We run a rehabilitation workshop that builds and services its own devices. We need a powered left shoulder arm prosthesis for a man who has lost both arms at the shoulder.

Surgery has moved his arm nerves into chest and back muscle, which gives six muscle sites to read. The remaining shoulder can also press forwards, backwards and upwards. On the right he wears a cable-operated arm with a hook, so whatever he sets himself must work with that hook or his chin.

He will eat, drink and handle light things indoors, in dry rooms. Every joint must stay put when the power is off, and a helper must be able to force the hand open without power. The wrist must turn on without end, because he cannot feel where it stands. The arm may be charged while worn, but then nothing may move. People will bump into it.

We build one a year and repair it at our own bench. Parts and outside work should cost no more than €20,000.

| Need | Target |
|---|---|
| Complete weight | 6.5 kg at most |
| Load in the hand, arm straight and level | 0.5 kg |
| Pinch | 60 N |
| Widest object gripped | 80 mm |
| Shoulder to elbow / elbow to forearm's end, to match the right arm | 324 / 245 mm |
| Forward lift from hanging | 150° or more |
| Forearm swing about the upper arm | ±90° or more |
| Elbow bend | 120° or more, within 1.5 s |
| Hand tilt at the wrist | ±25° or more |
| Sideways load held at the shoulder | 12 N m |
| Push up or down at the hand, without damage | 100 N |
| Use between charges | 2 h |

---

**Carrying a cup at arm's length**

1. **Load cases.** I budget 3.4 kg for everything beyond the shoulder, centred 0.37 m out. The cup sits 0.72 m out. Held level, that is (3.4 × 0.37 + 0.5 × 0.72) × 9.81 = 16 N m at the lift axis. At the elbow, 1.0 kg at 0.09 m, 0.84 kg at 0.31 m and the cup at 0.40 m make 5.4 N m. The swing about the upper arm sees the same 5.4 N m when the upper arm is level and the elbow bent square.

2. **Six motors and one joint set by hand.** Lift, swing, elbow, wrist turn, wrist tilt and grip are powered. The sideways swivel is not: a motor there costs weight and another pair of signals, for a direction that he can set before a task.

**A shoulder that holds, and gives way**

3. **Worm lift.** A size 14 strain-wave gear is rated at 7.8 N m, half of what is needed, and a larger one would still need a brake. A single-start worm with a 4.8° lead locks itself. Its 22 mm gearmotor fits inside the 25 × 1 mm arm tube, and the worm walks round a 40-tooth bronze wheel on the shoulder. The drive gives 2 N m × 40 × 0.29 = 23 N m against 16. The price is speed: 16°/s.

4. **Slipping wheel.** With a keyed wheel, 100 N at 0.73 m puts 73 N m / 25 mm = 2900 N on the teeth, or 600 MPa by Lewis. Bronze yields near 250. So a disc spring squeezes the wheel between two 20° steel cones: 2 × 0.12 × 2000 N × 20 mm / sin 20° = 28 N m. The teeth then see 1120 N and 230 MPa. The shim sets the slip only within 2 N m, and 30 N m would give 247 MPa, so the wheel needs a bronze with a higher yield before release. The motor's 24 N m peak stays below the slip. The stop grooves are in the cones, so slipping does not shift the ends of travel. Open teeth could catch hair or clothing, so an aluminium guard ring on each cheek closes over half of the wheel, up to the worm housing. From the tooth tips at 26.25 mm to the yoke at 28 mm there is room for a 1 mm lip.

5. **Swivel lock for chin or hook.** One 25 × 41 × 8 crossed roller bearing takes the tilting moment. Six hardened pins drop into 36 holes on a 34 mm circle, which gives 10° steps. At 12 N m each pin carries 12 / (6 × 0.017) = 118 N. One straight 5 mm push on the handle leaves the lock open; the next closes it.

**Swing and elbow inside an arm's outline**

6. **Swing drive.** The 39 mm motor sits inside the flexible gear cup, so the case is 72 mm tall; end to end it would be about 111. It gives 0.08 × 101 × 0.7, or just over 5.6 N m, barely above the load. A back-stop clutch holds it without power. The travel is ±120° to a hard stop, so the wires can pass outside in loops and need no slip ring.

7. **Elbow drive.** A can motor of that length behind the gear cup and bearing needs 39 + 24.5 + 8 = 71.5 mm across the elbow. A frameless motor brings the drum down to 56 mm. It gives 0.1 × 100 × 0.7 = 7 N m against 5.4, within the gear's 7.8. The drum belongs to the forearm, so the elbow motor's wires do not cross the joint. A second back-stop clutch holds it.

**A wrist without end, and a hand beyond it**

8. **Wrist turn.** A four-way slip ring takes the centre, so the 16 mm gearmotor sits 18 mm to one side and drives through 3:1 spur gears: 0.3 × 3 × 0.9 = 0.8 N m. The tilted, loaded hand needs about 0.7.

9. **Motors in the hand.** A tendon from the forearm would wind up as the wrist turns. Two 16 mm gearmotors therefore lie in the hand, one for tilt and one for grip. They share the designs of worm, carrier and thrust block, which saves set-ups in a one-off. Both worms lock themselves.

10. **Pinch.** Index and middle finger meet the thumb, and a link turns the thumb the opposite way. The outer fingers are only carried along. A 60 N pinch needs 60 N × (53 + 60) mm = 6.8 N m at the grip wheel, and the drive gives 7.7 at its current limit. A cone clutch slips at 8.7 N m, so a helper can prise the hand open. That puts 8.7 N m / 13 mm = 670 N, or about 240 MPa, on the grip wheel's teeth, which calls for the same stronger bronze. Tempered steel cores in the digits carry that load.

**Chest, wiring and power**

11. **Socket.** A 7 mm PA12 frame over a 4 mm silicone liner holds six electrodes, two force pads and a rocker worked by a shrug. A laminated frame would need its windows, bosses and pockets added afterwards; printing includes them. A 6 mm aluminium bracket spreads the arm's load over two backing plates.

12. **Supply.** An 11.1 V, 2 Ah pack slides out of the forearm. Behind it are a 10 A fuse and a main switch. Two sleeved looms, for inputs and motors, hang past the swing drive and enter the forearm from below. The controller must block all drives while the charger is plugged in.

**Making one**

- PA12 shells, digits, covers and frame: powder printed, with no tools to pay for. Walls are about 2 mm on the forearm, with screw bosses printed in.
- Liner: silicone, pressed between a form of the chest and an outer half.
- Bracket, frame plates, hand plates and finger cores: laser cut, then bent or reamed where needed.
- Housings, hubs, guard rings, shoulder axle and worms: turned, then milled or drilled. The shoulder yoke and cheeks are milled.
- Worm wheels: turned bronze, fly-cut on the mill, which avoids special hobs.
- Swing ring gear: turned and broached PPSU, which is also part of the case.
- Bought: motors, bearings, strain-wave sets, back-stop clutches, slip ring, battery, electrodes and finger sleeves.

**Assembly and service**

1. Fit bracket, liner and sensors to the frame, then the swivel and yoke.
2. Bond and screw a guard ring to each cheek, centred on its bush. Stack outer cheek, cones, wheel, spring, sleeve and inner cheek on the axle. Pick the shim under the end washer to set 28 N m.
3. Dowel the worm housing between the cheeks and fit the tube.
4. Build the swing drive down from its top plate.
5. Build the elbow drum; add frame plates, wrist, boards and shells. Hang it in its yoke, screw the swing drive into that, and fit the drive to the tube.
6. Screw the axle to the shoulder yoke and lay the looms with slack.
7. Close the hand and couple it with its union nut. Thumb, index, middle finger and the outer pair are each held by one screw.

**Check against the brief**

| Target | Verdict |
|---|---|
| Weight | To be weighed again; 5.77 kg leaves 0.73 kg for the added clutches and stronger parts |
| 0.5 kg, level | To be tested; the swing drive has only 0.2 N m to spare, the wrist turn 0.1 |
| 60 N pinch | To be tested; 7.7 N m against 6.8 |
| 80 mm object | Met: tip centres 118 mm apart, less 16 mm of fingertip, about 100 mm |
| 324 / 245 mm | Met: 220 + 104 = 324 mm from lift axis to elbow, then 245 mm |
| Lift | Met: 170° |
| Swing | Met: ±120° |
| Elbow | Range met: 135°. Time to be tested: 120° takes 1.0 s at 120°/s |
| Hand tilt | Met: ±30° |
| 12 N m sideways | To be tested; 118 N a pin if all six share, and 12 / (4 × 0.007) = 430 N on each of the four M3 screws that join the yoke to the swivel |
| 100 N push | Missed. The lift slips at 28 / 0.73 = 38 N in mid-travel, but at either end the stops, key, axle pin, swivel bearing and bracket are not sized for 73 N m. Swing, elbow, wrist tilt and wrist turn have no clutch that slips. Before release each needs one, those parts must be sized for the 73 N m, and the stops of swing and elbow, where no clutch helps, for 100 × 0.40 = 40 N m, and those of the wrist tilt for 100 × 0.12 = 12 N m. The added weight may call for a stronger swing drive |
| 2 h | To be tested; 22 Wh allows 11 W on average |
| Joints hold without power | To be tested at the wrist turn, which relies on gearbox friction |
| Hand forced open | To be tested; about 115 N at the thumb |
| Endless wrist | Met: no stop, and the wires pass through the slip ring |
| Shoulder lock worked by hook or chin | To be tested, along with turning the freed arm and pressing the main switch |
| No movement on charge | To be tested with the firmware |
| €20,000 | Not costed; served by printed parts, shared hand-drive pieces and wheels cut on the mill |

Known trade-offs:

- Raising the arm by 90° takes almost 6 s.
- The guard keeps clothing and fingers out of the lift gearing, but a loose hair can still enter its gaps of up to 1.4 mm. This hazard stays open: the gaps need a seal, such as felt or a brush, before anyone wears the arm. The guard's lip runs less than half a millimetre from teeth and yoke, so it is checked for dents at each service.
- The slip torque drifts as the cones wear, so it is checked at each service.
- Nothing slips sideways: 16 N at the hand of a straight, level arm already reaches the swivel's 12 N m. Before release the swivel needs a clutch that holds 12 N m even when worn and slips soon above that, with lock pins and yoke screws that outlast it.

The model still lacks the added clutches, the stronger parts and the guard's seal.

design.py (build123d, millimetres) builds the pieces and their assembly, and ends with product, the parts list, where each made piece names the folder of its shop programs. Its other words: bodies: what moves as one, the first standing still; joins: how the copies of a body hold; joints: a tree, each at 0 in the pose drawn; stops: copies that meet at the end of a range; loops: pins that close a linkage; couples: gears, screws, belts and cables; followers: pushed along until they touch; springs: their two ends; cables: drawn only; order: each copy with the way it comes from, and how far; show: about six seconds of the product at work; stands: false if it is held, hung or bolted down; mounted: what a wall, door or bench holds; pushed: stays until it is moved on; yearly: how many are made in a year; spec: the ratings, loads, sizes and flows of such a product; drives: what moves each axis; tools: tool points with their payload; unit: two parts of one bought reducer or screw; harnesses: wires and cables with their ends, holds and runs, cut to length. Part 1 of 5:

FILE: design.py
"""Powered left whole-arm prosthesis: chest socket, locking swivel, worm shoulder, humeral rotator, elbow, wrist and hand."""
import math
from bisect import bisect
from functools import cache
from itertools import accumulate

from build123d import *


UP = (Align.CENTER, Align.CENTER, Align.MIN)
DOWN = (Align.CENTER, Align.CENTER, Align.MAX)
FLIP = Rot(180, 0, 0)
TO_X, FROM_X, TO_Y, FROM_Y = Rot(0, 90, 0), Rot(0, -90, 0), Rot(-90, 0, 0), Rot(90, 0, 0)  # a piece's z along +x, -x, +y, -y

# ---------------------------------------------------------------- axes and pose
SHOULDER_Z = 346.2  # above the tip of the bent elbow
PIVOT_AHEAD, ARM_INSET = 11.5, 2  # the lift axis lies in front of the swivel axis, and the arm inboard of it
LIFT_MODULE, LIFT_TEETH = 1.25, 40
HAND_MODULE, HAND_TEETH = 1, 26
WORM_Q = 12  # pitch diameter of a worm in modules: 4.8 degrees of lead, self-locking
LIFT_CENTRES = LIFT_MODULE * (LIFT_TEETH + WORM_Q) / 2
HAND_CENTRES = HAND_MODULE * (HAND_TEETH + WORM_Q) / 2
UPPER_L, ROTATOR_L, FOREARM_L, WRIST_L = 220, 104, 245, 36
SWIVEL_AT, LIFT_AT, HUMERAL_AT, ELBOW_AT, ROLL_AT, FLEX_AT = -10, -7, 9, 134, -140, -5
SWIVEL_RANGE, LIFT_RANGE, HUMERAL_RANGE, ELBOW_RANGE, FLEX_RANGE = (-15, 160), (-15, 170), (-120, 120), (0, 135), (-30, 30)

BASE = Pos(0, 0, SHOULDER_Z)  # x outward, -y forward
SWIVEL = BASE * Rot(0, 0, SWIVEL_AT)
PIVOT = SWIVEL * Pos(0, -PIVOT_AHEAD, 0)
WHEEL = PIVOT * Pos(-ARM_INSET, 0, 0)
UPPER = WHEEL * Rot(-LIFT_AT, 0, 0)
TUBE = UPPER * Pos(0, LIFT_CENTRES, 0)
PLATE = TUBE * Pos(0, 0, -UPPER_L)
ELBOW = PLATE * Pos(0, 0, -ROTATOR_L) * Rot(0, 0, HUMERAL_AT - 90)  # x forward, y outward
FORE = ELBOW * Rot(0, 90 - ELBOW_AT, 0)  # x toward the wrist, z toward the crook
WRIST = FORE * Pos(FOREARM_L, 0, 0) * TO_X  # z toward the hand, -x toward the crook
ROLLED = FORE * Pos(FOREARM_L, 0, 0) * Rot(ROLL_AT, 0, 0)
SPINDLE = ROLLED * TO_X
HAND = ROLLED * Pos(WRIST_L, 0, 0) * Rot(0, FLEX_AT, 0)  # x toward the knuckles, y toward the little finger, z out of the back


# ---------------------------------------------------------------- modelling helpers
PITCH = {1.6: 0.35, 2: 0.4, 2.5: 0.45, 3: 0.5, 4: 0.7, 5: 0.8, 6: 1}
CLEAR = {1.6: 1.8, 2: 2.2, 2.5: 2.7, 3: 3.3, 4: 4.4, 5: 5.3}
SINK = 2.24  # countersink for ISO 10642, in screw diameters
NIP = 0.04  # a seat is this much shallower than the bearing ring that is clamped in it
CLAMP_GAP = 0.3  # a spindle ends this far short of the piece that clamps its bearing's inner ring
DOWEL_GRIP, DOWEL_PLAY = 0.02, 0.02  # a dowel is this much larger than the reamed hole that it is pressed in, and smaller than the one that it locates
SHELL_HOLE, SHELL_SINK = 2.6, 4.6  # for M2 cap screws in printed shells


def circle_of(pcd, count, start=0):
    """Points evenly spaced on a bolt circle."""
    return [polar(pcd / 2, start + 360 * k / count) for k in range(count)]


def polar(r, angle):
    return (r * math.cos(math.radians(angle)), r * math.sin(math.radians(angle)))


def belt_round(circles):
    """The outline that a band takes round circles (x, y, r), given anticlockwise."""
    pairs = list(zip(circles, [*circles[1:], circles[0]]))
    normals = [math.degrees(math.atan2(b[1] - a[1], b[0] - a[0]) - math.acos((a[2] - b[2]) / math.dist(a[:2], b[:2]))) for a, b in pairs]
    on = lambda c, angle: Vector(*c[:2]) + Vector(*polar(c[2], angle))
    with BuildSketch() as sketch:
        with BuildLine():
            for k, (a, b) in enumerate(pairs):
                ThreePointArc(on(a, normals[k - 1]), on(a, normals[k - 1] + (normals[k] - normals[k - 1]) % 360 / 2), on(a, normals[k]))
                Line(on(a, normals[k]), on(b, normals[k]))
        make_face()
    return sketch.sketch


def hexagon(flats):
    with BuildSketch() as sketch:
        RegularPolygon(flats / 2, 6, major_radius=False)
    return sketch.sketch


def half_section(outer, inner=None):
    """Half section of a turned piece. Both profiles are (diameter, z), from the same end."""
    inner = inner or [(0, outer[0][1]), (0, outer[-1][1])]
    with BuildSketch(Plane.XZ) as sketch:
        with BuildLine():
            Polyline(*[(d / 2, z) for d, z in [*outer, *inner[::-1]]], close=True)
        make_face()
    return sketch.sketch


def plain(d, z0, z1, edge=0.0):
    """Profile of one diameter from z0 to z1 with both edges broken; a negative edge for a bore."""
    step = math.copysign(edge, z1 - z0)
    return [(d - 2 * edge, z0), (d, z0 + step), (d, z1 - step), (d - 2 * edge, z1)] if edge else [(d, z0), (d, z1)]


def drill(places, d, depth, sink=0.0, bore=None):
    """Holes that run down -z of each place, with a countersink of that diameter or a counterbore (diameter, depth)."""
    with Locations(*places):
        Cylinder(d / 2, depth, align=DOWN, mode=Mode.SUBTRACT)
        if sink:
            Cone(d / 2, sink / 2, (sink - d) / 2, align=DOWN, mode=Mode.SUBTRACT)
        if bore:
            Cylinder(bore[0] / 2, bore[1], align=DOWN, mode=Mode.SUBTRACT)


def tap_blind(places, d, depth):
    """Blind threads, with the tap drill three pitches deeper."""
    drill(places, d, depth)
    drill(places, d - PITCH[d], depth + 3 * PITCH[d])


def on_top(points, z):
    return [Pos(x, y, z) for x, y in points]


def below(points, z):
    return [Pos(x, y, z) * FLIP for x, y in points]


def radial(r, angle, z):
    """A place on a cylinder about z, its own z pointing outward."""
    return Rot(0, 0, angle) * Pos(r, 0, z) * TO_X


def section(x, y0, y1, z0, z1, n, mid):
    """The outline across X at x: y0 to y1 wide at height mid, z0 to z1 high. n (above, below): 2 an ellipse, 3 full, 6 nearly square."""
    y, half, edges = (y0 + y1) / 2, (y1 - y0) / 2, []
    for high, power in zip((z1 - mid, z0 - mid), n):
        turns = [k * math.pi / 400 for k in range(401)]
        rise = [abs(math.sin(t)) ** (2 / power) if 0 < k < 400 else 0 for k, t in enumerate(turns)]
        fine = [Vector(x, y + half * math.copysign(abs(math.cos(t)) ** (2 / power), math.cos(t)), mid + high * r) for t, r in zip(turns, rise)]
        run = [0, *accumulate((b - a).length for a, b in zip(fine, fine[1:]))]
        spots = [(bisect(run, s := run[-1] * k / 12) - 1, s) for k in range(1, 12)]
        points = [fine[0], *(fine[i] + (fine[i + 1] - fine[i]) * ((s - run[i]) / (run[i + 1] - run[i])) for i, s in spots), fine[-1]]
        ways = [Vector(0, 0, way * high).normalized() * (run[-1] / 12) for way in (1, -1)]
        edges.append(Edge.make_spline(points, ways, parameters=list(range(13)), scale=False))
    return Wire(edges)


def even(rows, count=18):
    """Rows at even steps, on curves that pass through the given ones and never overshoot them."""
    flat = [(*r[:5], *r[5], r[6]) for r in rows]
    steps = [math.hypot(b[0] - a[0], max(abs(v - u) for u, v in zip(a[1:5], b[1:5]))) for a, b in zip(flat, flat[1:])]
    rates = [[(v - u) / h for u, v in zip(a, b)] for a, b, h in zip(flat, flat[1:], steps)]
    slopes = [rates[0], *([2 * p * q / (p + q) if p * q > 0 else 0 for p, q in zip(a, b)] for a, b in zip(rates, rates[1:])), rates[-1]]
    out = []
    for i in range(count):
        s, k = i * sum(steps) / (count - 1), 0
        while k < len(steps) - 1 and s > steps[k]:
            s, k = s - steps[k], k + 1
        t, h = s / steps[k], steps[k]
        r = [(1 + 2 * t) * (1 - t) ** 2 * a + t * (1 - t) ** 2 * h * p + t * t * (3 - 2 * t) * b + t * t * (t - 1) * h * q for a, b, p, q in zip(flat[k], flat[k + 1], slopes[k], slopes[k + 1])]
        out.append((*r[:5], (r[5], r[6]), r[7]))
    return out


@cache
def body(rows, wall=0.0):
    """A smooth solid along X through rows (x, y0, y1, z0, z1, n, mid); with wall, the room inside it, open at both ends."""
    if wall:
        near = [(rows[max(k - 1, 0)], rows[min(k + 1, len(rows) - 1)]) for k in range(len(rows))]
        past = [-1] + [0] * (len(rows) - 2) + [1]
        rows = [(r[0] + e, *(r[i] + wall * math.hypot(1, (b[i] - a[i]) / (b[0] - a[0])) * (1 if i % 2 else -1) for i in range(1, 5)), *r[5:]) for r, (a, b), e in zip(rows, near, past)]
    return Solid.make_loft([section(*r) for r in even(rows)])


def past_bend(angle, radius, t):
    """From the start of a bend to its end, for a strip that runs along x on z = 0; a positive angle folds up."""
    centre = t + radius if angle > 0 else -radius
    return Pos(0, 0, centre) * Rot(0, -angle, 0) * Pos(0, 0, -centre)


def bend(angle, radius, t, width):
    """The bent stretch of such a strip."""
    with BuildPart() as part:
        with BuildSketch(Plane.YZ):
            Rectangle(width, t, align=(Align.CENTER, Align.MIN))
        revolve(axis=Axis((0, 0, t + radius), (0, -1, 0)) if angle > 0 else Axis((0, 0, -radius), (0, 1, 0)), revolution_arc=abs(angle))
    return part.part


def strip(steps, t, width):
    """A strip of straights (a length) and bends (angle, inside radius), and the place at which it ends."""
    solids, place = [], Location()
    for step in steps:
        if isinstance(step, tuple):
            solids.append(place * bend(*step, t, width))
            place *= past_bend(*step, t)
        else:
            solids.append(place * Pos(0, -width / 2, 0) * Solid.make_box(step, width, t))
            place *= Pos(step, 0, 0)
    return solids, place


def tooth_half(module, teeth, backlash, r, shift=0.0):
    """Half the angle that an involute tooth of 20 degrees takes at radius r."""
    pitch, alpha = module * teeth / 2, math.radians(20)
    roll = math.acos(min(pitch * math.cos(alpha) / r, 1))
    thickness = module * (math.pi / 2 + 2 * shift * math.tan(alpha)) - backlash
    return math.degrees(thickness / (2 * pitch) + math.tan(alpha) - alpha - math.tan(roll) + roll)


def gear_outline(module, teeth, backlash):
    """Involute teeth, one of them on +x."""
    pitch = module * teeth / 2
    base, root, tip = pitch * math.cos(math.radians(20)), pitch - 1.25 * module, pitch + module
    half = lambda r: tooth_half(module, teeth, backlash, r)
    low = max(base, root)
    with BuildSketch() as sketch:
        with BuildLine():
            for k in range(teeth):
                at, on = 360 * k / teeth, 360 * (k + 1) / teeth
                for side in (-1, 1):
                    ThreePointArc(*[polar(r, at + side * half(r)) for r in (low, (low + tip) / 2, tip)])
                    if low > root:
                        Line(polar(root, at + side * half(low)), polar(low, at + side * half(low)))
                Line(polar(tip, at - half(tip)), polar(tip, at + half(tip)))
                Line(polar(root, at + half(low)), polar(root, on - half(low)))
        make_face()
    return sketch.sketch


WORM_BACKLASH, WHEEL_FACE = 0.125, 8  # the centres may close by 0.08 before the teeth bind


def throat(z):
    """How far the tooth gaps of a worm wheel rise round the worm's tip circle at z from the middle, both in modules."""
    tip = WORM_Q / 2 + 1
    return tip - math.sqrt(tip ** 2 - z ** 2)


def tooth_gap(module, teeth, z):
    """Section of one gap of a worm wheel, z modules from its middle."""
    root, top = module * (teeth / 2 - 1.25 + throat(z)), module * (teeth / 2 + 1.2)
    half = lambda r: 180 / teeth - tooth_half(module, teeth, WORM_BACKLASH, r, throat(z))
    flanks = [[polar(r, side * half(r)) for r in (root, (root + top) / 2, top)] for side in (-1, 1)]
    with BuildLine(mode=Mode.PRIVATE) as gap:
        for flank in flanks:
            ThreePointArc(*flank)
        for k in (0, 2):
            Line(flanks[0][k], flanks[1][k])
    return Pos(0, 0, z * module) * Rot(0, 0, 180 / teeth + math.degrees(2 * z / WORM_Q / teeth)) * gap.wire()


def wheel_rim(module, teeth):
    """Toothed disc of a right-handed worm wheel, one tooth on +x. The teeth are throated: they wrap 70 degrees of the worm and bear along a line."""
    gap = Solid.make_loft([tooth_gap(module, teeth, (WHEEL_FACE + 0.4) * k / 6) for k in range(-3, 4)])
    with BuildPart() as rim:
        Cylinder(module * (teeth / 2 + 1), WHEEL_FACE * module)
        with PolarLocations(0, teeth):
            add(gap, mode=Mode.SUBTRACT)
    return rim.part


def worm_groove(module):
    """Root diameter and root width of a 40 degree worm thread."""
    return module * (WORM_Q - 2.5), module * (math.pi / 2 - 2.5 * math.tan(math.radians(20)))


def worm_turns(module, half_length):
    """One groove for each lead of a right-handed worm; at z = 0 the gap faces -y."""
    lead, (root, width), depth = math.pi * module, worm_groove(module), 2.5 * module
    mouth = width + 2 * depth * math.tan(math.radians(20))
    with BuildPart() as turn:
        with BuildSketch(Plane.XZ):
            Polygon((root / 2, -width / 2), (root / 2 + depth, -mouth / 2), (root / 2 + depth, mouth / 2), (root / 2, width / 2), align=None)
        sweep(path=Edge.make_helix(lead, lead, root / 2), is_frenet=True)
    count = math.ceil(half_length / lead)
    return [Pos(0, 0, (k + 0.25) * lead) * turn.part for k in range(-count - 1, count + 1)]


# ---------------------------------------------------------------- standard parts
CAP_HEAD = {1.6: 3, 2: 3.8, 2.5: 4.5, 3: 5.5, 4: 7, 5: 8.5}


def screw(profile, top, key):
    with BuildPart() as part:
        revolve(half_section(profile), Axis.Z)
        with BuildSketch(Plane.XY.offset(top)):
            RegularPolygon(key / 2, 6, major_radius=False)
        extrude(amount=-0.55 * key, mode=Mode.SUBTRACT)
    return part.part


def shank(d, length):
    return [(0.8 * d, -length), (d, 0.1 * d - length)]


@cache
def make_cap_screw(d, length):
    return screw([*shank(d, length), (d, 0), (CAP_HEAD[d], 0), (CAP_HEAD[d], d)], d, 0.8 * d)


@cache
def make_flat_screw(d, length):
    return screw([*shank(d, length), (d, -0.62 * d), (SINK * d, 0)], 0, 0.65 * d)


@cache
def make_button_screw(d, length):
    return screw([*shank(d, length), (d, 0), (1.9 * d, 0), (1.9 * d, 0.08 * d), (1.5 * d, 0.36 * d), (0.85 * d, 0.55 * d)], 0.55 * d, 0.62 * d)


@cache
def make_set_screw(d, length):
    return screw([*shank(d, length), (d, 0)], 0, 0.5 * d)


@cache
def make_tapping_screw(d, length):
    return screw([(0.2 * d, -length), (d, 0.8 * d - length), (d, 0), (1.9 * d, 0), (1.9 * d, 0.48 * d), (1.26 * d, 0.83 * d)], 0.83 * d, 0.6 * d)


@cache
def make_dowel(d, length):
    with BuildPart() as part:
        revolve(half_section(plain(d, 0, length, 0.08 * d)), Axis.Z)
    return part.part


@cache
def make_rivet(d, grip):
    head = [(1.75 * d, 0), (1.4 * d, 0.35 * d), (0.6 * d, 0.6 * d)]
    with BuildPart() as part:
        revolve(half_section([*[(w, -grip - z) for w, z in head[::-1]], (d, -grip), (d, 0), *head]), Axis.Z)
    return part.part


@cache
def make_sleeve(bore, outside, width):
    with BuildPart() as part:
        revolve(half_section(plain(outside, 0, width), plain(bore, 0, width)), Axis.Z)
    return part.part


def make_disc_spring(size, height):
    bore, outside, t = size
    with BuildPart() as spring:
        revolve(half_section(plain(outside, 0, t), plain(bore, height - t, height)), Axis.Z)
    return spring.part


def make_insert(d, length):
    with BuildPart() as part:
        revolve(half_section(plain(d + 1, -length, 0), plain(d, -length, 0)), Axis.Z)
    return part.part


def race(bore, outside, width):
    """Pitch diameter, half height of the rolling elements, and middle of a bearing."""
    return (bore + outside) / 2, min(0.26 * width, 0.13 * (outside - bore)), width / 2


@cache
def make_outer_ring(bore, outside, width):
    pitch, h, mid = race(bore, outside, width)
    lip = pitch + 0.4
    with BuildPart() as part:
        revolve(half_section(plain(outside, 0, width, 0.3), [(lip, 0), (lip, mid - h), (lip + 2 * h, mid), (lip, mid + h), (lip, width)]), Axis.Z)
    return part.part


@cache
def make_inner_ring(bore, outside, width):
    pitch, h, mid = race(bore, outside, width)
    lip = pitch - 0.4
    with BuildPart() as part:  # the row of balls or rollers is a ridge on this ring
        revolve(half_section([(lip, 0), (lip, mid - h), (pitch + 0.3, mid - h), (pitch + 0.3 + 2 * h, mid), (pitch + 0.3, mid + h), (lip, mid + h), (lip, width)], plain(bore, 0, width, -0.2)), Axis.Z)
    return part.part


LEAD_HOLE = 6  # takes a nylon bush wherever leads pass through metal


@cache
def make_lead_bush():
    with BuildPart() as part:
        revolve(half_section([(LEAD_HOLE - 0.4, -3), (LEAD_HOLE + 0.06, -2.6), (LEAD_HOLE + 0.06, 0), (7.5, 0), (7.5, 0.6)], [(5, -3), (5, 0.2), (5.8, 0.6)]), Axis.Z)
    return part.part


BOARD_T, BOARD_HOLE, BOARD_PILOT = 1.6, 2.4, 1.7  # boards are held by 2.2 tapping screws


def bare_board(size, holes):
    with BuildPart() as part:
        Box(*size, BOARD_T, align=UP)
        drill(on_top(holes, BOARD_T), BOARD_HOLE, BOARD_T)
    return part.part


# ---------------------------------------------------------------- socket (in BASE)
STERNUM_X, FLANK_Y, TORSO_Z = -205, 62, -100
TORSO = ((-205, -54, -92, 152), (-150, -47, -98, 156), (-100, -43, -98, 157), (-50, -41, -91, 156), (0, -39, -73, 148), (25, -41, -55, 137),
         (45, -52, -34, 122), (60, -74, -12, 106), (70, -102, 5, 95), (82, -145, 21, 85))  # z, flank x, chest y, back y
FRAME_T, LINER_GAP, LINER_T, LINER_LIP = 7, 0.1, 4, 1.5  # walls
WALL_T = FRAME_T + LINER_GAP + LINER_T
SKIN_Z, PROUD = -13, 2  # the liner's inner face lies this far under each sensor's seat, and the sensor stands proud of it
RIM = ((-112, 48, 71), (-134, 14, 67), (-158, -8, 59), (-183, -33, 44), (-196, -58, 15), (-185, -85, -42), (-183, -95, -98), (-168, -93, -127), (-141, -84, -151), (-97, -55, -168),
       (-66, -10, -180), (-53, 30, -177), (-48, 62, -160), (-48, 92, -128), (-75, 130, -118), (-120, 150, -114), (-160, 156, -104), (-174, 156, -55), (-173, 146, 5), (-160, 122, 45), (-128, 88, 68))
TRIM_APEX, RIM_SHIFT = Vector(-270, 40, -60), Vector(7, 0, 1)  # the edge is cut toward a point inside the chest; the frame ends short of the liner
ELECTRODES = (((-130, -17, 50), -8), ((-159, -55, 15), 60), ((-83, -32, 5), -30), ((-141, -77, -45), 0), ((-67, -28, -64), 88), ((-88, 138, -60), 100))  # place, turn
CLIPPED = {1: 95, 4: 0}  # electrode: turn of its clip
ELECTRODE, ELECTRODE_H, ELECTRODE_TOP, CUSHION = (27, 18), 9.5, 3, (13, 16, 3)  # a foam cushion under the cap keeps the electrode on the skin
ELECTRODE_BACK, LEAD_X = SKIN_Z - PROUD + ELECTRODE_H, 10  # the lead leaves at one end, the gain screw sits at the other
BEZEL, BEZEL_R, BEZEL_DEPTH, WINDOW = (37, 29), 7, 8, (30, 21)
CLIP_L, CLIP_W, CLIP_T = 27, 11, 1
GROUND_AT, GROUND_D, GROUND_TAB_L = (-172, -73, -12), 18, 13
PADS_AT, PAD_D = ((-44, 32, -8), (-54, 112, -8)), 20
# The rocker lies fore and aft in a hollow over the shoulder's tip, away from the roof that bears the weight; its horns clear the skin until the wearer shrugs
ROCKER_AT, ROCKER, ROCKER_Z, ROCKER_HORN = (-58, 62, 51), (30, 14, 4), -3.5, (13, 4)
ROCKER_HOLLOW, ROCKER_BLISTER = (44, 26, 8), (42, 22, 8)
TAIL_D, LEAD_NOTCH = 5, (3.6, 3)  # the stem of a pad or the rocker goes through the wall with its leads folded into a notch beside it
COLLECTOR_AT, COLLECTOR, COLLECTOR_HOLES, COLLECTOR_RISE = (-66, 92, 48), (34, 48), ((0, -11), (0, 18)), 3
COLLECTOR_COVER, COVER_WALL, COVER_ROOF, COLLECTOR_SCREW_Z = (40, 54, 8), 1.2, 2.2, 4.6
STRAP_T, RIVET_D, RIVET_GRIP = 1.5, 4, 8
STRAP_TAIL = ((180, 2), 30)  # each strap doubles back round the bar of a ladder lock, and is tightened by this tail
CHEST_STRAP_W, CHEST_STRAP_TAB = 30, 8
CHEST_STRAP_AT = Pos(-128, -83.5, -86) * Rot(0, 0, 198) * Rot(-90, 0, 9)
CHEST_STRAP = (35, (-18, 100), 100, (-90, 60), 137.5, (-90, 60), 101)  # round the far side of the chest
BUCKLE_REACH, ADJUSTER_REACH = 42, 22  # from the bar to the rivet
NECK_STRAP_W, NECK_STRAP_TAB = 25, 14
NECK_STRAP_AT = Pos(-114, 20.5, 69.5) * Rot(0, 0, 102) * Rot(0, -34, 0) * Rot(6, 0, 0)
NECK_STRAP = (32, (-85, 42), 39)  # over the shoulder to the back
BRACKET_Z, BRACKET_T, BRACKET_R, BRACKET_BORE, BRACKET_NECK = 33.5, 6, 9, 36, 8
BRACKET_ARMS = (((-36, -6), 155, 30, 27.5, 61, (29, 42, 55)), ((-21.5, 58), 180, 30, -90, 44, (14, 27, 40)))  # bend at, heading, width, angle, length, screws
PAD_T, BACKING = 4, (40, 14, 4)  # socket wall under the bracket, and the plate behind it
SWIVEL_D, SWIVEL_PCD = 52, 46.5
SWIVEL_RING = circle_of(SWIVEL_PCD, 6)
HANDLE_AT, HANDLE_L, HANDLE_D, HANDLE_PULL, LOCK_LIFT = Pos(-88, 46, 79) * Rot(0, 102, 0), 27.4, 15, 5, 4.4
SLIDER_T, SLIDER_L, SLIDER_BORE, SLIDER_TAIL = 9, 20, 5.05, 9.5  # a long bronze guide on the screw's shoulder, which the wire's pull cannot cock
HANDLE_EAR, HANDLE_Z, HANDLE_HEAD = HANDLE_D / 2 + 0.6, HANDLE_PULL + SLIDER_T, (9, 4)
SLIDER_FLAT, SLIDER_W = HANDLE_EAR - 0.25, 10  # the flat runs on the frame's ear, so the slider cannot turn
# Alternator: the tip of a wire pawl runs round a heart-shaped track in the slider's flat. One straight push leaves the swivel free, the next locks it
HANDLE_HELD, TRACK_Z, TRACK_W, TRACK_DEPTH, TRACK_IN, TRACK_UP, TRACK_NOTCH, TRACK_BACK = 3, 1.5, 1, 1.2, 0.6, 1.5, -0.15, -1.6
TRACK = ((-2.5, TRACK_IN), (1.3, TRACK_IN), (2.2, TRACK_UP), (3.7, TRACK_UP), (4.6, TRACK_IN), (HANDLE_PULL + 0.6, TRACK_IN), (3.75, TRACK_IN), (HANDLE_HELD, TRACK_NOTCH),
         (3.45, TRACK_NOTCH), (4.9, TRACK_BACK), (HANDLE_PULL + 0.6, TRACK_BACK), (2.4, TRACK_BACK), (0.2, TRACK_IN))  # stroke, y
PAWL_D, PAWL_R, PAWL_L, PAWL_TIP, PAWL_LEG, PAWL_CLEAR = 0.8, 1.6, 18, 5, 6.5, 0.15
PAWL_AT = HANDLE_AT * Pos(SLIDER_FLAT - TRACK_DEPTH + PAWL_CLEAR + PAWL_TIP, TRACK_IN, HANDLE_PULL + TRACK_Z + PAWL_L)
PAWL_RANGE = [round(math.degrees(math.asin((y + side * (TRACK_W - PAWL_D) / 2 - TRACK_IN) / PAWL_L)), 1) for y, side in ((TRACK_BACK, -1), (TRACK_UP, 1))]
PAWL_ROOM, PAWL_HOLE = (5, 6), PAWL_D + 0.1
HANDLE_PIN, PAWL_FREE = (2, 10), 3  # the pawl is bent 3 degrees against this pin, whose friction keeps it where the track leaves it
HANDLE_PIN_AT = PAWL_AT * Pos(-(PAWL_D + HANDLE_PIN[0]) / 2, -SLIDER_W / 2 - TRACK_IN, -13) * Rot(90, 0, 0)
WIRE_HOLE, NIPPLE, SLIDER_EYE = 1, (0.85, 2.8, 3), (0, -9)


@cache
def torso(inward):
    """The body's form, that far inside the frame's outer face."""
    fx, fy, fz = (1 - inward / span for span in (162, 125, 175))
    y = lambda v: 30 + (v - 30) * fy
    rows = tuple((TORSO_Z + (z - TORSO_Z) * fz, STERNUM_X - (x - STERNUM_X) * fx, STERNUM_X + (x - STERNUM_X) * fx, y(front), y(back), (2.8, 2.1), y(FLANK_Y)) for z, x, front, back in TORSO)
    return Plane(origin=(0, 0, 0), x_dir=(0, 0, 1), z_dir=(0, 1, 0)).location * body(rows)


@cache
def trim(shift):
    """All that lies within the trim line."""
    ring = lambda x: Wire([Edge.make_spline([TRIM_APEX + (Vector(p) - TRIM_APEX) * (x / (p[0] - TRIM_APEX.X)) for p in RIM], periodic=True)])
    return Pos(RIM_SHIFT * shift) * Solid.make_loft([ring(40), ring(245)], ruled=True)


@cache
def seat(point, turn=0):
    """A place on the frame's outer face near a point: z outward, x level before it is turned."""
    face = min(torso(0).faces(), key=lambda f: f.distance_to(point))
    at = face.closest_points(point)[0]
    normal = face.normal_at(at)
    return Plane(origin=at + normal * 0.5, x_dir=Vector(0, 0, 1).cross(normal), z_dir=normal).location * Rot(0, 0, turn)


def sensor_seat(point, turn=0):
    """Such a place, set from the liner's inner face, whatever the wall's thickness there."""
    place = seat(point, turn)
    depth = min((hit - place.position).length for hit, _ in torso(WALL_T).find_intersection_points(Axis(place)))
    return place * Pos(0, 0, -SKIN_Z - depth)


def arm_start(arm):
    return Pos(*arm[0], 0) * Rot(0, 0, arm[1])


def arm_foot(arm):
    """The face of a bracket arm that lies on the socket, z away from the socket."""
    leg = Pos(0, 0, BRACKET_Z) * arm_start(arm) * past_bend(arm[3], BRACKET_R, BRACKET_T)
    return leg if arm[3] > 0 else leg * Pos(0, 0, BRACKET_T) * FLIP


ELECTRODE_SEATS = [sensor_seat(*e) for e in ELECTRODES]
GROUND_SEAT, ROCKER_SEAT, PAD_SEATS = sensor_seat(GROUND_AT, 40), sensor_seat(ROCKER_AT), [sensor_seat(p, turn) for p, turn in zip(PADS_AT, (70, 60))]
COLLECTOR_SEAT = seat(COLLECTOR_AT, -25) * Pos(0, 0, COLLECTOR_RISE)
CLIP_SEATS = [ELECTRODE_SEATS[k] * Rot(0, 0, turn) * Pos(0, 0, ELECTRODE_TOP) for k, turn in CLIPPED.items()]
GROUND_TAB_SEAT = GROUND_SEAT * Rot(0, 0, 115) * Pos(0, 0, -CLIP_T)
CLIP_POSTS = [*[p * Pos(-CLIP_L, 0, 0) for p in CLIP_SEATS], GROUND_TAB_SEAT * Pos(-GROUND_TAB_L, 0, 0)]
CHEST_STRAP_END, NECK_STRAP_END = (at * strip(steps, STRAP_T, 1)[1] for at, steps in ((CHEST_STRAP_AT, CHEST_STRAP), (NECK_STRAP_AT, NECK_STRAP)))
ANCHORS = [CHEST_STRAP_AT, CHEST_STRAP_END * Pos(BUCKLE_REACH, 0, 0), NECK_STRAP_AT * Pos(-NECK_STRAP_TAB, 0, 0), NECK_STRAP_END * Pos(ADJUSTER_REACH, 0, 0)]
BRACKET_SCREWS = [arm_foot(arm) * Pos(x, 0, BRACKET_T) for arm in BRACKET_ARMS for x in arm[5]]
BACKING_SEATS = [arm_foot(arm) * Pos(arm[5][1], 0, -PAD_T) for arm in BRACKET_ARMS]


def rocker_hollow():
    """A pocket for the rocker's case, which flares toward the skin."""
    case = (ROCKER[0] + 0.6, ROCKER[1] + 0.6, 2)
    with BuildPart() as hollow:
        for size, z in ((case, ROCKER_Z), (case, ROCKER_Z - 2), (ROCKER_HOLLOW, SKIN_Z - 2), (ROCKER_HOLLOW, SKIN_Z - 10)):
            with BuildSketch(Plane.XY.offset(z)):
                RectangleRounded(*size)
        loft(ruled=True)
    return hollow.part


def socket_openings(size, radius, rivet_hole):
    """Windows and holes that pass both frame and liner."""
    for place in ELECTRODE_SEATS:
        with BuildSketch(Plane(place)) as window:
            RectangleRounded(size[0] + 0.3, size[1] + 0.3, radius)
        extrude(window.sketch, 25, both=True, mode=Mode.SUBTRACT)
    drill([p * Pos(0, 0, 4) for p in (GROUND_SEAT, ROCKER_SEAT, *PAD_SEATS)], TAIL_D + 0.3, 26)
    for place in (ROCKER_SEAT, *PAD_SEATS):
        with BuildSketch(Plane(place).offset(4)) as notch:
            with Locations((LEAD_NOTCH[0] / 2, 0)):
                SlotCenterToCenter(*LEAD_NOTCH)
        extrude(notch.sketch, -26, mode=Mode.SUBTRACT)
    drill(ANCHORS, rivet_hole, 25)
    add(ROCKER_SEAT * rocker_hollow(), mode=Mode.SUBTRACT)


def make_socket_frame():
    with BuildPart() as frame:
        add(torso(0))
        with BuildSketch(*[Plane(p) for p in ELECTRODE_SEATS]):
            RectangleRounded(*BEZEL, BEZEL_R)
        extrude(amount=-9)
        for arm, place in zip(BRACKET_ARMS, BACKING_SEATS):
            with BuildSketch(Plane(place).offset(PAD_T)):
                RectangleRounded(BACKING[0] + 8, arm[2] - 1, 6)
            extrude(amount=-18)
        with Locations(*ANCHORS, GROUND_TAB_SEAT):
            Cylinder(7, 12, align=DOWN)
        posts = [*CLIP_POSTS, *[COLLECTOR_SEAT * Pos(*p) for p in COLLECTOR_HOLES]]
        with Locations(*posts):
            Cylinder(3, 12, align=DOWN)
        add(trim(1), mode=Mode.INTERSECT)
        with BuildSketch(Plane(HANDLE_AT)):  # lug for the lock handle
            with Locations((10, 0)):
                SlotOverall(32, 12)
        extrude(amount=-8)
        with Locations(HANDLE_AT * Pos(HANDLE_EAR, 0, -1)):  # ear for its pawl
            Box(14, SLIDER_W, HANDLE_PULL + TRACK_Z + PAWL_L + 5, align=(Align.MIN, Align.CENTER, Align.MIN))
        with BuildSketch(Plane(ROCKER_SEAT)):
            RectangleRounded(*ROCKER_BLISTER)
        extrude(amount=-9)
        add(torso(FRAME_T), mode=Mode.SUBTRACT)
        socket_openings(WINDOW, 4, RIVET_D + 0.2)
        drill([p * Pos(0, 0, STRAP_T - RIVET_GRIP) for p in ANCHORS], 2 * RIVET_D, 15)
        with Locations(*BACKING_SEATS):
            Box(BACKING[0] + 0.6, BACKING[1] + 0.6, 26, align=DOWN, mode=Mode.SUBTRACT)
        drill(BRACKET_SCREWS, CLEAR[4], 12)
        drill(posts, BOARD_PILOT, 6.5)
        drill([HANDLE_AT], 4.92, 9)
        with Locations(HANDLE_AT * Pos(HANDLE_EAR, 0, HANDLE_PULL - 1)):
            Box(2 * PAWL_ROOM[0], PAWL_ROOM[1], TRACK_Z + PAWL_L + 2, align=UP, mode=Mode.SUBTRACT)
        drill([PAWL_AT * FROM_X], PAWL_HOLE, PAWL_LEG)
        drill([HANDLE_PIN_AT], HANDLE_PIN[0] + 0.1, HANDLE_PIN[1])
    return frame.part


def make_socket_liner():
    with BuildPart() as liner:
        add(torso(-LINER_LIP))
        add(trim(0), mode=Mode.INTERSECT)
        add(torso(WALL_T), mode=Mode.SUBTRACT)
        with BuildPart(mode=Mode.SUBTRACT):  # room for the frame; the white rim is rolled over its edge all round, and holds the liner
            add(trim(0.92))
            add(torso(-LINER_GAP), mode=Mode.INTERSECT)
            add(trim(1.2))
            add(torso(FRAME_T + LINER_GAP), mode=Mode.SUBTRACT)
        socket_openings(ELECTRODE, 3, 2 * RIVET_D)
        drill([p * Pos(0, 0, SKIN_Z + 1) for p in PAD_SEATS], PAD_D + 0.6, 10)
    return liner.part


def make_electrode_bezel():
    with BuildPart() as bezel:
        with BuildSketch():
            RectangleRounded(*BEZEL, BEZEL_R)
        extrude(amount=ELECTRODE_TOP - 0.5)
        fillet(bezel.edges().group_by(Axis.Z)[-1], 1.5)
        with BuildSketch():
            RectangleRounded(*WINDOW, 4)
        extrude(amount=-BEZEL_DEPTH)
        with BuildSketch():
            RectangleRounded(ELECTRODE[0] + 0.5, ELECTRODE[1] + 0.5, 3)
        extrude(amount=BEZEL_DEPTH, both=True, mode=Mode.SUBTRACT)
    return bezel.part


def make_electrode_cap():
    height = ELECTRODE_TOP - ELECTRODE_BACK - CUSHION[2]
    with BuildPart() as cap:
        with BuildSketch(Plane.XY.offset(ELECTRODE_TOP)):
            RectangleRounded(ELECTRODE[0] + 0.3, ELECTRODE[1] + 0.3, 3)
        extrude(amount=-height)
        fillet(cap.edges().group_by(Axis.Z)[-1], 0.5)
        for x, d in ((LEAD_X, 4.8), (0, BOARD_PILOT), (-LEAD_X, 3.5)):
            drill([Pos(x, 0, ELECTRODE_TOP)], d, height)
        with Locations((LEAD_X, 0, ELECTRODE_TOP)):  # the lead slips in from the end
            Box(LEAD_X, 2.4, height, align=(Align.MIN, Align.CENTER, Align.MAX), mode=Mode.SUBTRACT)
    return cap.part


def make_electrode_cushion():
    with BuildPart() as cushion:
        Box(*CUSHION, align=UP)
    return cushion.part


def make_electrode():
    with BuildPart() as unit:
        with BuildSketch():
            RectangleRounded(*ELECTRODE, 3)
        extrude(amount=0.3 - ELECTRODE_H)
        fillet(unit.edges().group_by(Axis.Z)[0], 1.2)
        with GridLocations(8, 0, 3, 1):
            Box(5, 12, ELECTRODE_H, align=DOWN)  # skin contacts
        drill([Pos(-LEAD_X, 0)], 3, 0.8)
    return unit.part


def sensor_clip(length, hole):
    with BuildPart() as clip:
        with BuildSketch():
            with Locations((-length / 2, 0)):
                RectangleRounded(length + CLIP_W, CLIP_W, 3)
        extrude(amount=CLIP_T)
        drill([Pos(0, 0, CLIP_T)], hole, CLIP_T)
        drill([Pos(-length, 0, CLIP_T)], BOARD_HOLE, CLIP_T)
    return clip.part


def make_electrode_clip():
    return sensor_clip(CLIP_L, BOARD_HOLE)


def make_ground_tab():
    return sensor_clip(GROUND_TAB_L, TAIL_D + 0.3)


def make_ground_electrode():
    with BuildPart() as unit:
        revolve(half_section([(3, SKIN_Z - PROUD), (TAIL_D, SKIN_Z - 1), (TAIL_D, 0), (GROUND_D, 0), (GROUND_D, 8), (GROUND_D - 4, 10)]), Axis.Z)
    return unit.part


def make_force_pad():
    with BuildPart() as pad:
        revolve(half_section([(PAD_D, SKIN_Z - PROUD), (PAD_D, SKIN_Z + 1), (TAIL_D, SKIN_Z + 1), (TAIL_D, 4)]), Axis.Z)
    return pad.part


def make_rocker():
    (reach, high), face = ROCKER_HORN, ROCKER_Z - ROCKER[2]
    with BuildPart() as rocker:
        with BuildSketch(Plane.XZ) as paddle:
            Polygon((-reach, ROCKER_Z), (-reach, face - high), (0, face - 1), (reach, face - high), (reach, ROCKER_Z), align=None)
            fillet(paddle.vertices().sort_by(Axis.Y)[:3], 2.5)
        extrude(amount=5, both=True)
        fillet([e for side in rocker.faces().filter_by(Axis.Y) for e in side.edges()], 1.5)
        with BuildSketch(Plane.XY.offset(face)):
            RectangleRounded(*ROCKER[:2], 2)
        extrude(amount=ROCKER[2])
        with Locations((0, 0, ROCKER_Z)):
            Cylinder(TAIL_D / 2, 4 - ROCKER_Z, align=UP)
    return rocker.part


def chest_strap_end():
    with BuildSketch() as tab:
        Rectangle(CHEST_STRAP_TAB, CHEST_STRAP_W, align=(Align.MIN, Align.CENTER))
    return tab.sketch


def neck_strap_end():
    with BuildSketch() as tab:
        with BuildLine():
            Polyline((NECK_STRAP_TAB + 3, -6), (0, -NECK_STRAP_W / 2), (0, NECK_STRAP_W / 2), (NECK_STRAP_TAB + 3, 6))
            ThreePointArc((NECK_STRAP_TAB + 3, 6), (NECK_STRAP_TAB + 7, 0), (NECK_STRAP_TAB + 3, -6))
        make_face()
    return tab.sketch


def strap(steps, width, tab, hole):
    with BuildPart() as webbing:
        add(strip((*steps, *STRAP_TAIL), STRAP_T, width)[0])
        extrude(Rot(0, 0, 180) * tab, STRAP_T, dir=(0, 0, 1))
        drill([Pos(-hole, 0, STRAP_T)], RIVET_D + 0.2, STRAP_T)
    return webbing.part


def make_chest_strap():
    return strap(CHEST_STRAP, CHEST_STRAP_W, chest_strap_end(), 0)


def make_shoulder_strap():
    return strap(NECK_STRAP, NECK_STRAP_W, neck_strap_end(), NECK_STRAP_TAB)


def ladder_lock(width, reach, case):
    """Bar, lip over the tail, a case of that length, and a tab for the rivet."""
    bar = STRAP_TAIL[0][1]
    top = 2 * (STRAP_T + bar)
    with BuildPart() as lock:
        with BuildSketch():
            with Locations((case / 2 - 3, 0)):
                RectangleRounded(case + 16, width + 6, 2)
        extrude(amount=top + 2)
        chamfer(lock.edges().group_by(Axis.Z)[-1], 1)
        with BuildSketch():
            with Locations((reach / 2 + 4, 0)):
                SlotCenterToCenter(reach - 8, 16)
        extrude(amount=STRAP_T)
        with Locations((5, 0)):
            for length, height in ((20, top), (11, top + 2)):
                Box(length, width + 1, height, align=(Align.MAX, Align.CENTER, Align.MIN), mode=Mode.SUBTRACT)
        with Locations((0, 0, STRAP_T + bar)):
            Cylinder(bar - 0.02, width + 2, rotation=(90, 0, 0))
        drill([Pos(reach, 0, STRAP_T)], RIVET_D + 0.2, STRAP_T)
    return lock.part


def make_buckle():
    return ladder_lock(CHEST_STRAP_W, BUCKLE_REACH, 26)  # its two halves are drawn as one


def make_strap_adjuster():
    return ladder_lock(NECK_STRAP_W, ADJUSTER_REACH, 5)


def make_collector_cover():
    length, width, height = COLLECTOR_COVER
    with BuildPart() as cover:  # a roof over board and plugs, closed on its upper side
        with BuildSketch():
            RectangleRounded(length, width, 3)
        extrude(amount=height)
        fillet(cover.edges().group_by(Axis.Z)[-1], COVER_WALL)
        Box(length - 2 * COVER_WALL, width - 2 * COVER_WALL - 2, height - COVER_ROOF, align=UP, mode=Mode.SUBTRACT)
        with Locations((0, -COVER_WALL - 1)):
            Box(length, width, height - COVER_ROOF - 0.8, align=UP, mode=Mode.SUBTRACT)
        with Locations(*on_top(COLLECTOR_HOLES, BOARD_T)):
            Cylinder(3.4, height - BOARD_T, align=UP)
        drill(on_top(COLLECTOR_HOLES, height), BOARD_HOLE, height, bore=(4.6, height - COLLECTOR_SCREW_Z))
    return cover.part


def bracket_ring():
    """The flat part of the bracket: the swivel's seat and a neck to each arm, with no sharp inside corner."""
    front, rear = ([tuple((arm_start(arm) * Pos(x, side * arm[2] / 2)).position)[:2] for x, side in ((-BRACKET_NECK, -1), (0, -1), (0, 1), (-BRACKET_NECK, 1))] for arm in BRACKET_ARMS)
    with BuildSketch() as flat:
        Circle(SWIVEL_D / 2)
        Polygon((0, 0), *front, polar(SWIVEL_D / 2, 272), align=None)
        Polygon((0, 0), polar(SWIVEL_D / 2, 30), *rear, polar(SWIVEL_D / 2, 120), align=None)
        for corner, radius in ((polar(SWIVEL_D / 2, 168), 3.5), (polar(SWIVEL_D / 2, 120), 10), (rear[3], 7)):
            fillet(flat.vertices().sort_by_distance((*corner, 0))[0], radius)
        Circle(BRACKET_BORE / 2, mode=Mode.SUBTRACT)
    return flat.sketch


def bracket_leg(arm):
    with BuildSketch() as leg:
        Rectangle(arm[4] + 6, arm[2], align=(Align.MIN, Align.CENTER))
        fillet(leg.vertices().group_by(Axis.X)[-1], 9)
    return leg.sketch


def make_bracket():
    with BuildPart() as bracket:
        extrude(bracket_ring(), BRACKET_T)
        for arm in BRACKET_ARMS:
            add(arm_start(arm) * bend(arm[3], BRACKET_R, BRACKET_T, arm[2]))
            extrude(arm_start(arm) * past_bend(arm[3], BRACKET_R, BRACKET_T) * bracket_leg(arm), BRACKET_T)
        drill([Pos(0, 0, -BRACKET_Z) * p for p in BRACKET_SCREWS], CLEAR[4], BRACKET_T, SINK * 4)
        drill(on_top(SWIVEL_RING, BRACKET_T), 2.5, BRACKET_T)
        drill([BRACKET_CLAMP], 2.5, BRACKET_T)
    return bracket.part


BRACKET_CLAMP = Pos(-13, 54, 0) * FLIP * Rot(0, 0, 215)
BACKING_HOLES = [(x - BRACKET_ARMS[0][5][1], 0) for x in BRACKET_ARMS[0][5]]


def make_backing_plate():
    with BuildPart() as plate:
        with BuildSketch():
            RectangleRounded(*BACKING[:2], 2)
        extrude(amount=BACKING[2])
        drill(on_top(BACKING_HOLES, BACKING[2]), 4, BACKING[2])
    return plate.part


def make_lock_handle():
    root, room = HANDLE_D - 2.6, SLIDER_L - SLIDER_T + HANDLE_HEAD[1] + HANDLE_PULL + 0.5
    ribs = [p for z in range(0, int(HANDLE_L), 4) for p in ((root, z), (HANDLE_D, z + 1), (HANDLE_D, z + 2), (root, z + 3))]
    with BuildPart() as handle:  # it covers the screw's head, so that chin or hook can push its ribs or its end
        revolve(half_section([*ribs, (root - 0.8, HANDLE_L)], [*plain(SLIDER_TAIL + 0.2, 0, room), *plain(3.5, room, HANDLE_L)]), Axis.Z)
    return handle.part


def slider_outline():
    return belt_round([(0, 0, SLIDER_W / 2), (*SLIDER_EYE, 2.5), *[(SLIDER_FLAT - 0.5, side * (SLIDER_W / 2 - 0.5), 0.5) for side in (-1, 1)]])


def make_lock_slider():
    with BuildPart() as slider:
        extrude(slider_outline(), SLIDER_T, dir=(0, 0, 1))
        Cylinder(SLIDER_TAIL / 2, SLIDER_L, align=UP)
        drill(on_top([(0, 0)], SLIDER_L), SLIDER_BORE, SLIDER_L)
        drill(on_top([SLIDER_EYE], SLIDER_T), WIRE_HOLE + 0.2, SLIDER_T)
        with BuildSketch(Plane(origin=(SLIDER_FLAT, 0, TRACK_Z), x_dir=(0, 0, 1), z_dir=(-1, 0, 0))):
            for a, b in zip(TRACK, TRACK[1:]):
                SlotCenterPoint((Vector(a) + Vector(b)) / 2, b, TRACK_W)
        extrude(amount=TRACK_DEPTH, mode=Mode.SUBTRACT)
    return slider.part


def make_lock_pawl():
    with BuildPart() as pawl:
        with BuildLine(Plane.XZ):
            FilletPolyline((PAWL_LEG, 0), (0, 0), (0, -PAWL_L), (-PAWL_TIP, -PAWL_L), radius=PAWL_R)
        with BuildSketch(Plane.YZ.offset(PAWL_LEG)):
            Circle(PAWL_D / 2)
        sweep()
    return pawl.part


def make_handle_screw():
    reach = HANDLE_PULL + SLIDER_L
    return screw([*shank(4, 7), (4, 0), *plain(5, 0, reach), *plain(HANDLE_HEAD[0], reach, reach + HANDLE_HEAD[1])], reach + HANDLE_HEAD[1], 2.5)


LOOM_D, CLAMP_EYE, CLAMP_T = 4.4, (0, 7.5, 4), 2.5
EYE_SLIT = 1.3  # the wires of a finished loom slip in one by one

def make_loom_clamp():
    with BuildPart() as clamp:
        with BuildSketch(Plane.YZ):
            with Locations(CLAMP_EYE[1:]):
                Circle(LOOM_D / 2 + 1.4)
            with Locations((-4, 0)):
                Rectangle(CLAMP_EYE[1] + 4, CLAMP_T, align=Align.MIN)
            with Locations(CLAMP_EYE[1:]):
                Circle(LOOM_D / 2, mode=Mode.SUBTRACT)
                Rectangle(EYE_SLIT, LOOM_D, align=(Align.CENTER, Align.MIN), mode=Mode.SUBTRACT)
        extrude(amount=3.5, both=True)
        drill([Pos(0, 0, CLAMP_T)], CLEAR[2.5], CLAMP_T)
    return clamp.part


# ---------------------------------------------------------------- locking swivel (z = 0 on the bracket)
SWIVEL_Z = BRACKET_Z + BRACKET_T
STATOR, ROTOR = BASE * Pos(0, 0, SWIVEL_Z), SWIVEL * Pos(0, 0, SWIVEL_Z)
SMALL_ROLLER, LARGE_ROLLER = (20, 36, 8), (25, 41, 8)
SWIVEL_H, SWIVEL_ROOF = 14.5, 11.2
SWIVEL_OUT = plain(SWIVEL_D, 0, SWIVEL_H, 0.3)
SWIVEL_IN = [(41.6, 0), (41, 0.3), (41, 8 - NIP), (38.4, 8 - NIP), (38.4, SWIVEL_ROOF)]
SWIVEL_SPINDLE_OUT = [(7.4, -8.5), (7.98, -8.2), (7.98, -6.5), (30, -6.5), (30, 0), (25, 0), (25, 7.5 - CLAMP_GAP), (24, 8 - CLAMP_GAP)]
SWIVEL_BOLTS = circle_of(14, 4, 45)
DISC_TOP, INDEX_PCD, INDEX_HOLES, INDEX_D = 11, 34, 36, 2.08  # reamed, with 0.9 of steel between them
INDEX_DISC_OUT = [(4.4, 6.5), (4.95, 6.8), (4.95, 8), (30, 8), (30, 8.5), (37.8, 8.5), (37.8, DISC_TOP)]
STOP_PIN, SMALL_PIN_D, STOP_SLOT = 4, 2, 1.25  # the last: width of a stop groove, in pin diameters
SMALL_PIN = (SMALL_PIN_D + DOWEL_GRIP, 8)
SHORT_PIN_OUT = [(3.6, -3), (4.04, -2.7), (4.04, -0.3), (3.95, 0), (3.95, 1.8), (3.6, 2)]
SWIVEL_STOP_R, SWIVEL_STOP_DEPTH = 12, 2.1
SWIVEL_STOP = (STOP_PIN, SWIVEL_STOP_R, *(180 + a for a in SWIVEL_RANGE))
LOCK_PINS, LOCK_GUIDE_D, LOCK_PLATE_T, BARREL_FLANGE = circle_of(INDEX_PCD, 6), 2.05, 2.5, 2  # six pins share a knock of 12 N m
BARREL_OUT = [(SWIVEL_D, 0), (SWIVEL_D, BARREL_FLANGE), (41, BARREL_FLANGE), (41, 7.2), (39, 8.2), (10, 8.2), (10, 12), (5, 15)]
GUIDE_D, GUIDE_WALL, GUIDE_Z, GUIDE_TURN = 3, 0.5, 12.5, 153  # the tube that turns the pull wire toward the handle
GUIDE_LEG, GUIDE_R, GUIDE_ANGLE = 3, 6, 80
BARREL_IN = [*plain(38.6, 0, 7.2), *plain(7.5, 7.2, 11), *plain(1.6, 11, GUIDE_Z), *plain(GUIDE_D + 0.1, GUIDE_Z, 15)]
PLUNGER_OUT = [(38, 0), (38, LOCK_PLATE_T), (5.4, LOCK_PLATE_T), (5.4, 5.5)]
PLUNGER_IN = [*plain(NIPPLE[1] + 0.2, 0, NIPPLE[2]), *plain(WIRE_HOLE, NIPPLE[2], PLUNGER_OUT[-1][1])]  # the pull wire runs up the middle from its nipple
LOCK_SPRING = dict(wire=0.6, outer=7, active_coils=3, free_length=11, fitted_length=8.5, ends="closed")


def stop_ends(pin, r, low, high):
    """Centres of the ends of the groove in which a stop pin runs from one angle to the other."""
    short = math.degrees((STOP_SLOT - 1) * pin / 2 / r)
    return polar(r, low + short), polar(r, high - short)


def stop_groove(pin, r, low, high):
    first, last = stop_ends(pin, r, low, high)
    with BuildSketch() as groove:
        with BuildLine(mode=Mode.PRIVATE):
            path = ThreePointArc(first, polar(r, (low + high) / 2), last)
        SlotArc(path, STOP_SLOT * pin)
    return groove.sketch


@cache
def make_short_pin():
    with BuildPart() as pin:
        revolve(half_section(SHORT_PIN_OUT), Axis.Z)
    return pin.part


def make_swivel_housing():
    with BuildPart() as housing:
        revolve(half_section(SWIVEL_OUT, [*SWIVEL_IN, (0, SWIVEL_ROOF), (0, SWIVEL_H)]), Axis.Z)
        drill(on_top(SWIVEL_RING, SWIVEL_H), CLEAR[2.5], SWIVEL_H)
        drill(on_top(LOCK_PINS, SWIVEL_H), LOCK_GUIDE_D, SWIVEL_H - SWIVEL_ROOF)
        extrude(Pos(0, 0, SWIVEL_ROOF) * stop_groove(*SWIVEL_STOP), SWIVEL_STOP_DEPTH, dir=(0, 0, 1), mode=Mode.SUBTRACT)
    return housing.part


def make_swivel_spindle():
    with BuildPart() as spindle:
        revolve(half_section(SWIVEL_SPINDLE_OUT, plain(5, SWIVEL_SPINDLE_OUT[0][1], SWIVEL_SPINDLE_OUT[-1][1])), Axis.Z)
        drill(on_top(SWIVEL_BOLTS, 8), 3, 15)
    return spindle.part


def make_index_disc():
    with BuildPart() as disc:
        revolve(half_section(INDEX_DISC_OUT), Axis.Z)
        drill(on_top(circle_of(INDEX_PCD, INDEX_HOLES), DISC_TOP), INDEX_D, 3)
        drill(on_top(SWIVEL_BOLTS, DISC_TOP), CLEAR[3], 3, SINK * 3)
        drill(on_top([(-SWIVEL_STOP_R, 0)], DISC_TOP), STOP_PIN, 3)
    return disc.part


def make_lock_barrel():
    with BuildPart() as barrel:
        revolve(half_section(BARREL_OUT, BARREL_IN), Axis.Z)
        drill(on_top(SWIVEL_RING, BARREL_FLANGE), CLEAR[2.5], BARREL_FLANGE)
    return barrel.part


def make_lock_plunger():
    with BuildPart() as plunger:
        revolve(half_section(PLUNGER_OUT, PLUNGER_IN), Axis.Z)
        drill(on_top(LOCK_PINS, LOCK_PLATE_T), SMALL_PIN_D, LOCK_PLATE_T)
    return plunger.part


def guide_path():
    with BuildLine() as path:
        leg = Line((0, 0), (0, GUIDE_LEG))
        turn = JernArc(leg @ 1, leg % 1, GUIDE_R, -GUIDE_ANGLE)
        Line(turn @ 1, turn @ 1 + (turn % 1) * GUIDE_LEG)
    return Plane.XZ * path.wire()


def make_wire_guide():
    with BuildPart() as guide:
        with BuildSketch():
            Circle(GUIDE_D / 2)
            Circle(GUIDE_D / 2 - GUIDE_WALL, mode=Mode.SUBTRACT)
        sweep(path=guide_path())
    return guide.part


def make_lock_spring():
    return make_sleeve(LOCK_SPRING["outer"] - 2 * LOCK_SPRING["wire"], LOCK_SPRING["outer"], LOCK_SPRING["fitted_length"])


# ---------------------------------------------------------------- shoulder yoke, axle and wheel (in PIVOT)
YOKE_Y, YOKE_TOP, YOKE_UNDER, YOKE_IN, YOKE_OUT, YOKE_LUG = (-13, 21), 33, 28, 17.5, 22.5, -23
YOKE_LEDGE, YOKE_END, YOKE_TAB_W, YOKE_TAB_R = -24, -39, 26, 9
RIDGE, RIDGE_R = (18, 28), 5
AXLE_BOLTS, AXLE_PIN_Y, AXLE_SCREW_WASHER = ((0, 11), (0, -11)), 11, (4.3, 9, 0.8)  # y, z; pin and pilot carry the lift torque
CORD_TOP = Pos(YOKE_LUG, -8, 23) * FROM_X
YOKE_PILOT, YOKE_EYE = Pos(YOKE_IN, 0, 0) * FROM_X, Pos(YOKE_OUT, sum(YOKE_Y) / 2, YOKE_END + 8) * TO_X
YOKE_PIN, YOKE_CLAMP = Pos(YOKE_IN, AXLE_PIN_Y, 0) * FROM_X, Pos((YOKE_IN + YOKE_OUT) / 2, YOKE_Y[1], 4) * TO_Y * Rot(0, 0, -135)
YOKE_SCREWS = below([(x, y + PIVOT_AHEAD) for x, y in SWIVEL_BOLTS], YOKE_UNDER)
AXLE_SCREWS = [Pos(YOKE_OUT, y, z) * TO_X for y, z in AXLE_BOLTS]
AXLE_D, KEY, KEY_L, KEY_DEPTH = 16, 5, 14, 3
AXLE_HALF, AXLE_FACE, AXLE_THREAD = 15.2, YOKE_IN + ARM_INSET, 10
AXLE_SEAT, AXLE_SHOULDER, AXLE_PLAY = 14, 9.9, 0.02  # the clutch's seat, and the shoulder that takes its outer cone
AXLE_OUT = [(AXLE_SEAT - 1, -AXLE_HALF), *plain(AXLE_SEAT - AXLE_PLAY, 0.5 - AXLE_HALF, AXLE_SHOULDER), (AXLE_D - 0.4, AXLE_SHOULDER), *plain(AXLE_D - AXLE_PLAY, AXLE_SHOULDER + 0.2, AXLE_HALF),
            (32, AXLE_HALF), (32, AXLE_FACE), (7.98, AXLE_FACE), (7.98, AXLE_FACE + 1.7), (7.4, AXLE_FACE + 2)]
AXLE_WASHER_OUT = [(24, 0), (24, 2.5), (22, 3.5)]
# Overload clutch: a disc spring squeezes the wheel between two greased cones that are keyed to the axle, so that a push on the arm slips it and spares its teeth
# The stop grooves are in the cones, so the ends of the travel stay where they are when the wheel slips
LIFT_SLIP = 28  # N m
LIFT_CONE_D, LIFT_CONE_ANGLE, LIFT_CONE_Z, LIFT_BOSS_D = 41.4, 20, (0.5, 9), 26
LIFT_WHEEL_HALF, LIFT_WHEEL_LAND = WHEEL_FACE * LIFT_MODULE / 2, 1
LIFT_CONE, LIFT_CUP = ([(LIFT_CONE_D - 2 * (LIFT_WHEEL_HALF - z) * math.tan(math.radians(LIFT_CONE_ANGLE)), z) for z in (start, LIFT_WHEEL_HALF)] for start in (LIFT_CONE_Z[0], LIFT_WHEEL_LAND))
LIFT_WHEEL_IN = [*[(d, -z) for d, z in LIFT_CUP[::-1]], *LIFT_CUP]
LIFT_SPRING, LIFT_SPRING_H, LIFT_SPRING_SEAT, LIFT_SPRING_ROOM = (14.2, 28, 1.5), 1.82, -7.8, 31  # the spring is 2.15 high when free
LIFT_SHIM = (6, 12, 0.5)  # the end screw is tight on this shim, which is picked to set the slip torque within 2 N m; a thinner one raises it
AXLE_WASHER_Z = -AXLE_HALF - LIFT_SHIM[2]
OUTER_CONE_OUT = [*LIFT_CONE, (LIFT_CONE_D, LIFT_CONE_Z[1]), *plain(LIFT_BOSS_D, LIFT_CONE_Z[1], AXLE_SHOULDER)]
OUTER_CONE_IN = [*plain(AXLE_SEAT, LIFT_CONE_Z[0], AXLE_SHOULDER - 0.3), (AXLE_SEAT + 0.6, AXLE_SHOULDER)]
INNER_CONE_OUT = [(d, -z) for d, z in OUTER_CONE_OUT[:3]]
INNER_CONE_IN = [*plain(AXLE_SEAT, -LIFT_CONE_Z[0], LIFT_SPRING_SEAT), *plain(LIFT_SPRING_ROOM, LIFT_SPRING_SEAT, -LIFT_CONE_Z[1])]
AXLE_SLEEVE_Z = (AXLE_WASHER_Z, LIFT_SPRING_SEAT - LIFT_SPRING_H)
AXLE_SLEEVE_OUT = plain(AXLE_D - AXLE_PLAY, *AXLE_SLEEVE_Z, 0.2)
CHEEK_X, CHEEK_T, CHEEK_R, BUSH_D = 11, 4, 17, 18
BUSH_L = CHEEK_T + 0.15  # the outer bush locates the arm, between the axle's flange and the outer cone
CHEEK_BUSH_OUT, CHEEK_BUSH_IN = [(24, -1), (24, 0), (BUSH_D + 0.06, 0), (BUSH_D + 0.06, BUSH_L - 0.4), (BUSH_D - 0.4, BUSH_L)], plain(AXLE_D + 0.08, -1, BUSH_L, -0.2)
LIFT_STOP_R, LIFT_STOP_AT, LIFT_STOP_DEPTH = 17, -50, 4.3  # the lift ends on a pin in each cheek, where the rising current switches it off
LIFT_PIN, LIFT_STOP = polar(LIFT_STOP_R, LIFT_STOP_AT), (STOP_PIN, LIFT_STOP_R, *(LIFT_STOP_AT - a for a in LIFT_RANGE[::-1]))
CHEEK_BOLTS = ((11.8, 8), (11.8, -8), (7, -25.5), (-7, -25.5))  # y, z from the worm's middle
CHEEK_DOWEL, CHEEK_DOWELS = (3, 8), ((CHEEK_BOLTS[0][0], 0), (0, CHEEK_BOLTS[2][1]))  # they set the centre distance and line up both cheeks
# Guard: a ring on each cheek covers half of the wheel's teeth and ends at the worm housing; its gate lets the axle's key pass
GUARD_OUT, GUARD_IN = [(55.2, 0.1), (55.2, 7.5), (53.2, 8.5)], [(53.2, 0.1), (53.2, 5.5), (42.6, 5.5), (42.6, 8.5)]
GUARD_END, GUARD_GATE, GUARD_FOOT, GUARD_FOOT_R = 21.1, 12, [polar(24.4, a) for a in (-62, -56)], 2.9  # the foot stands on the cheek
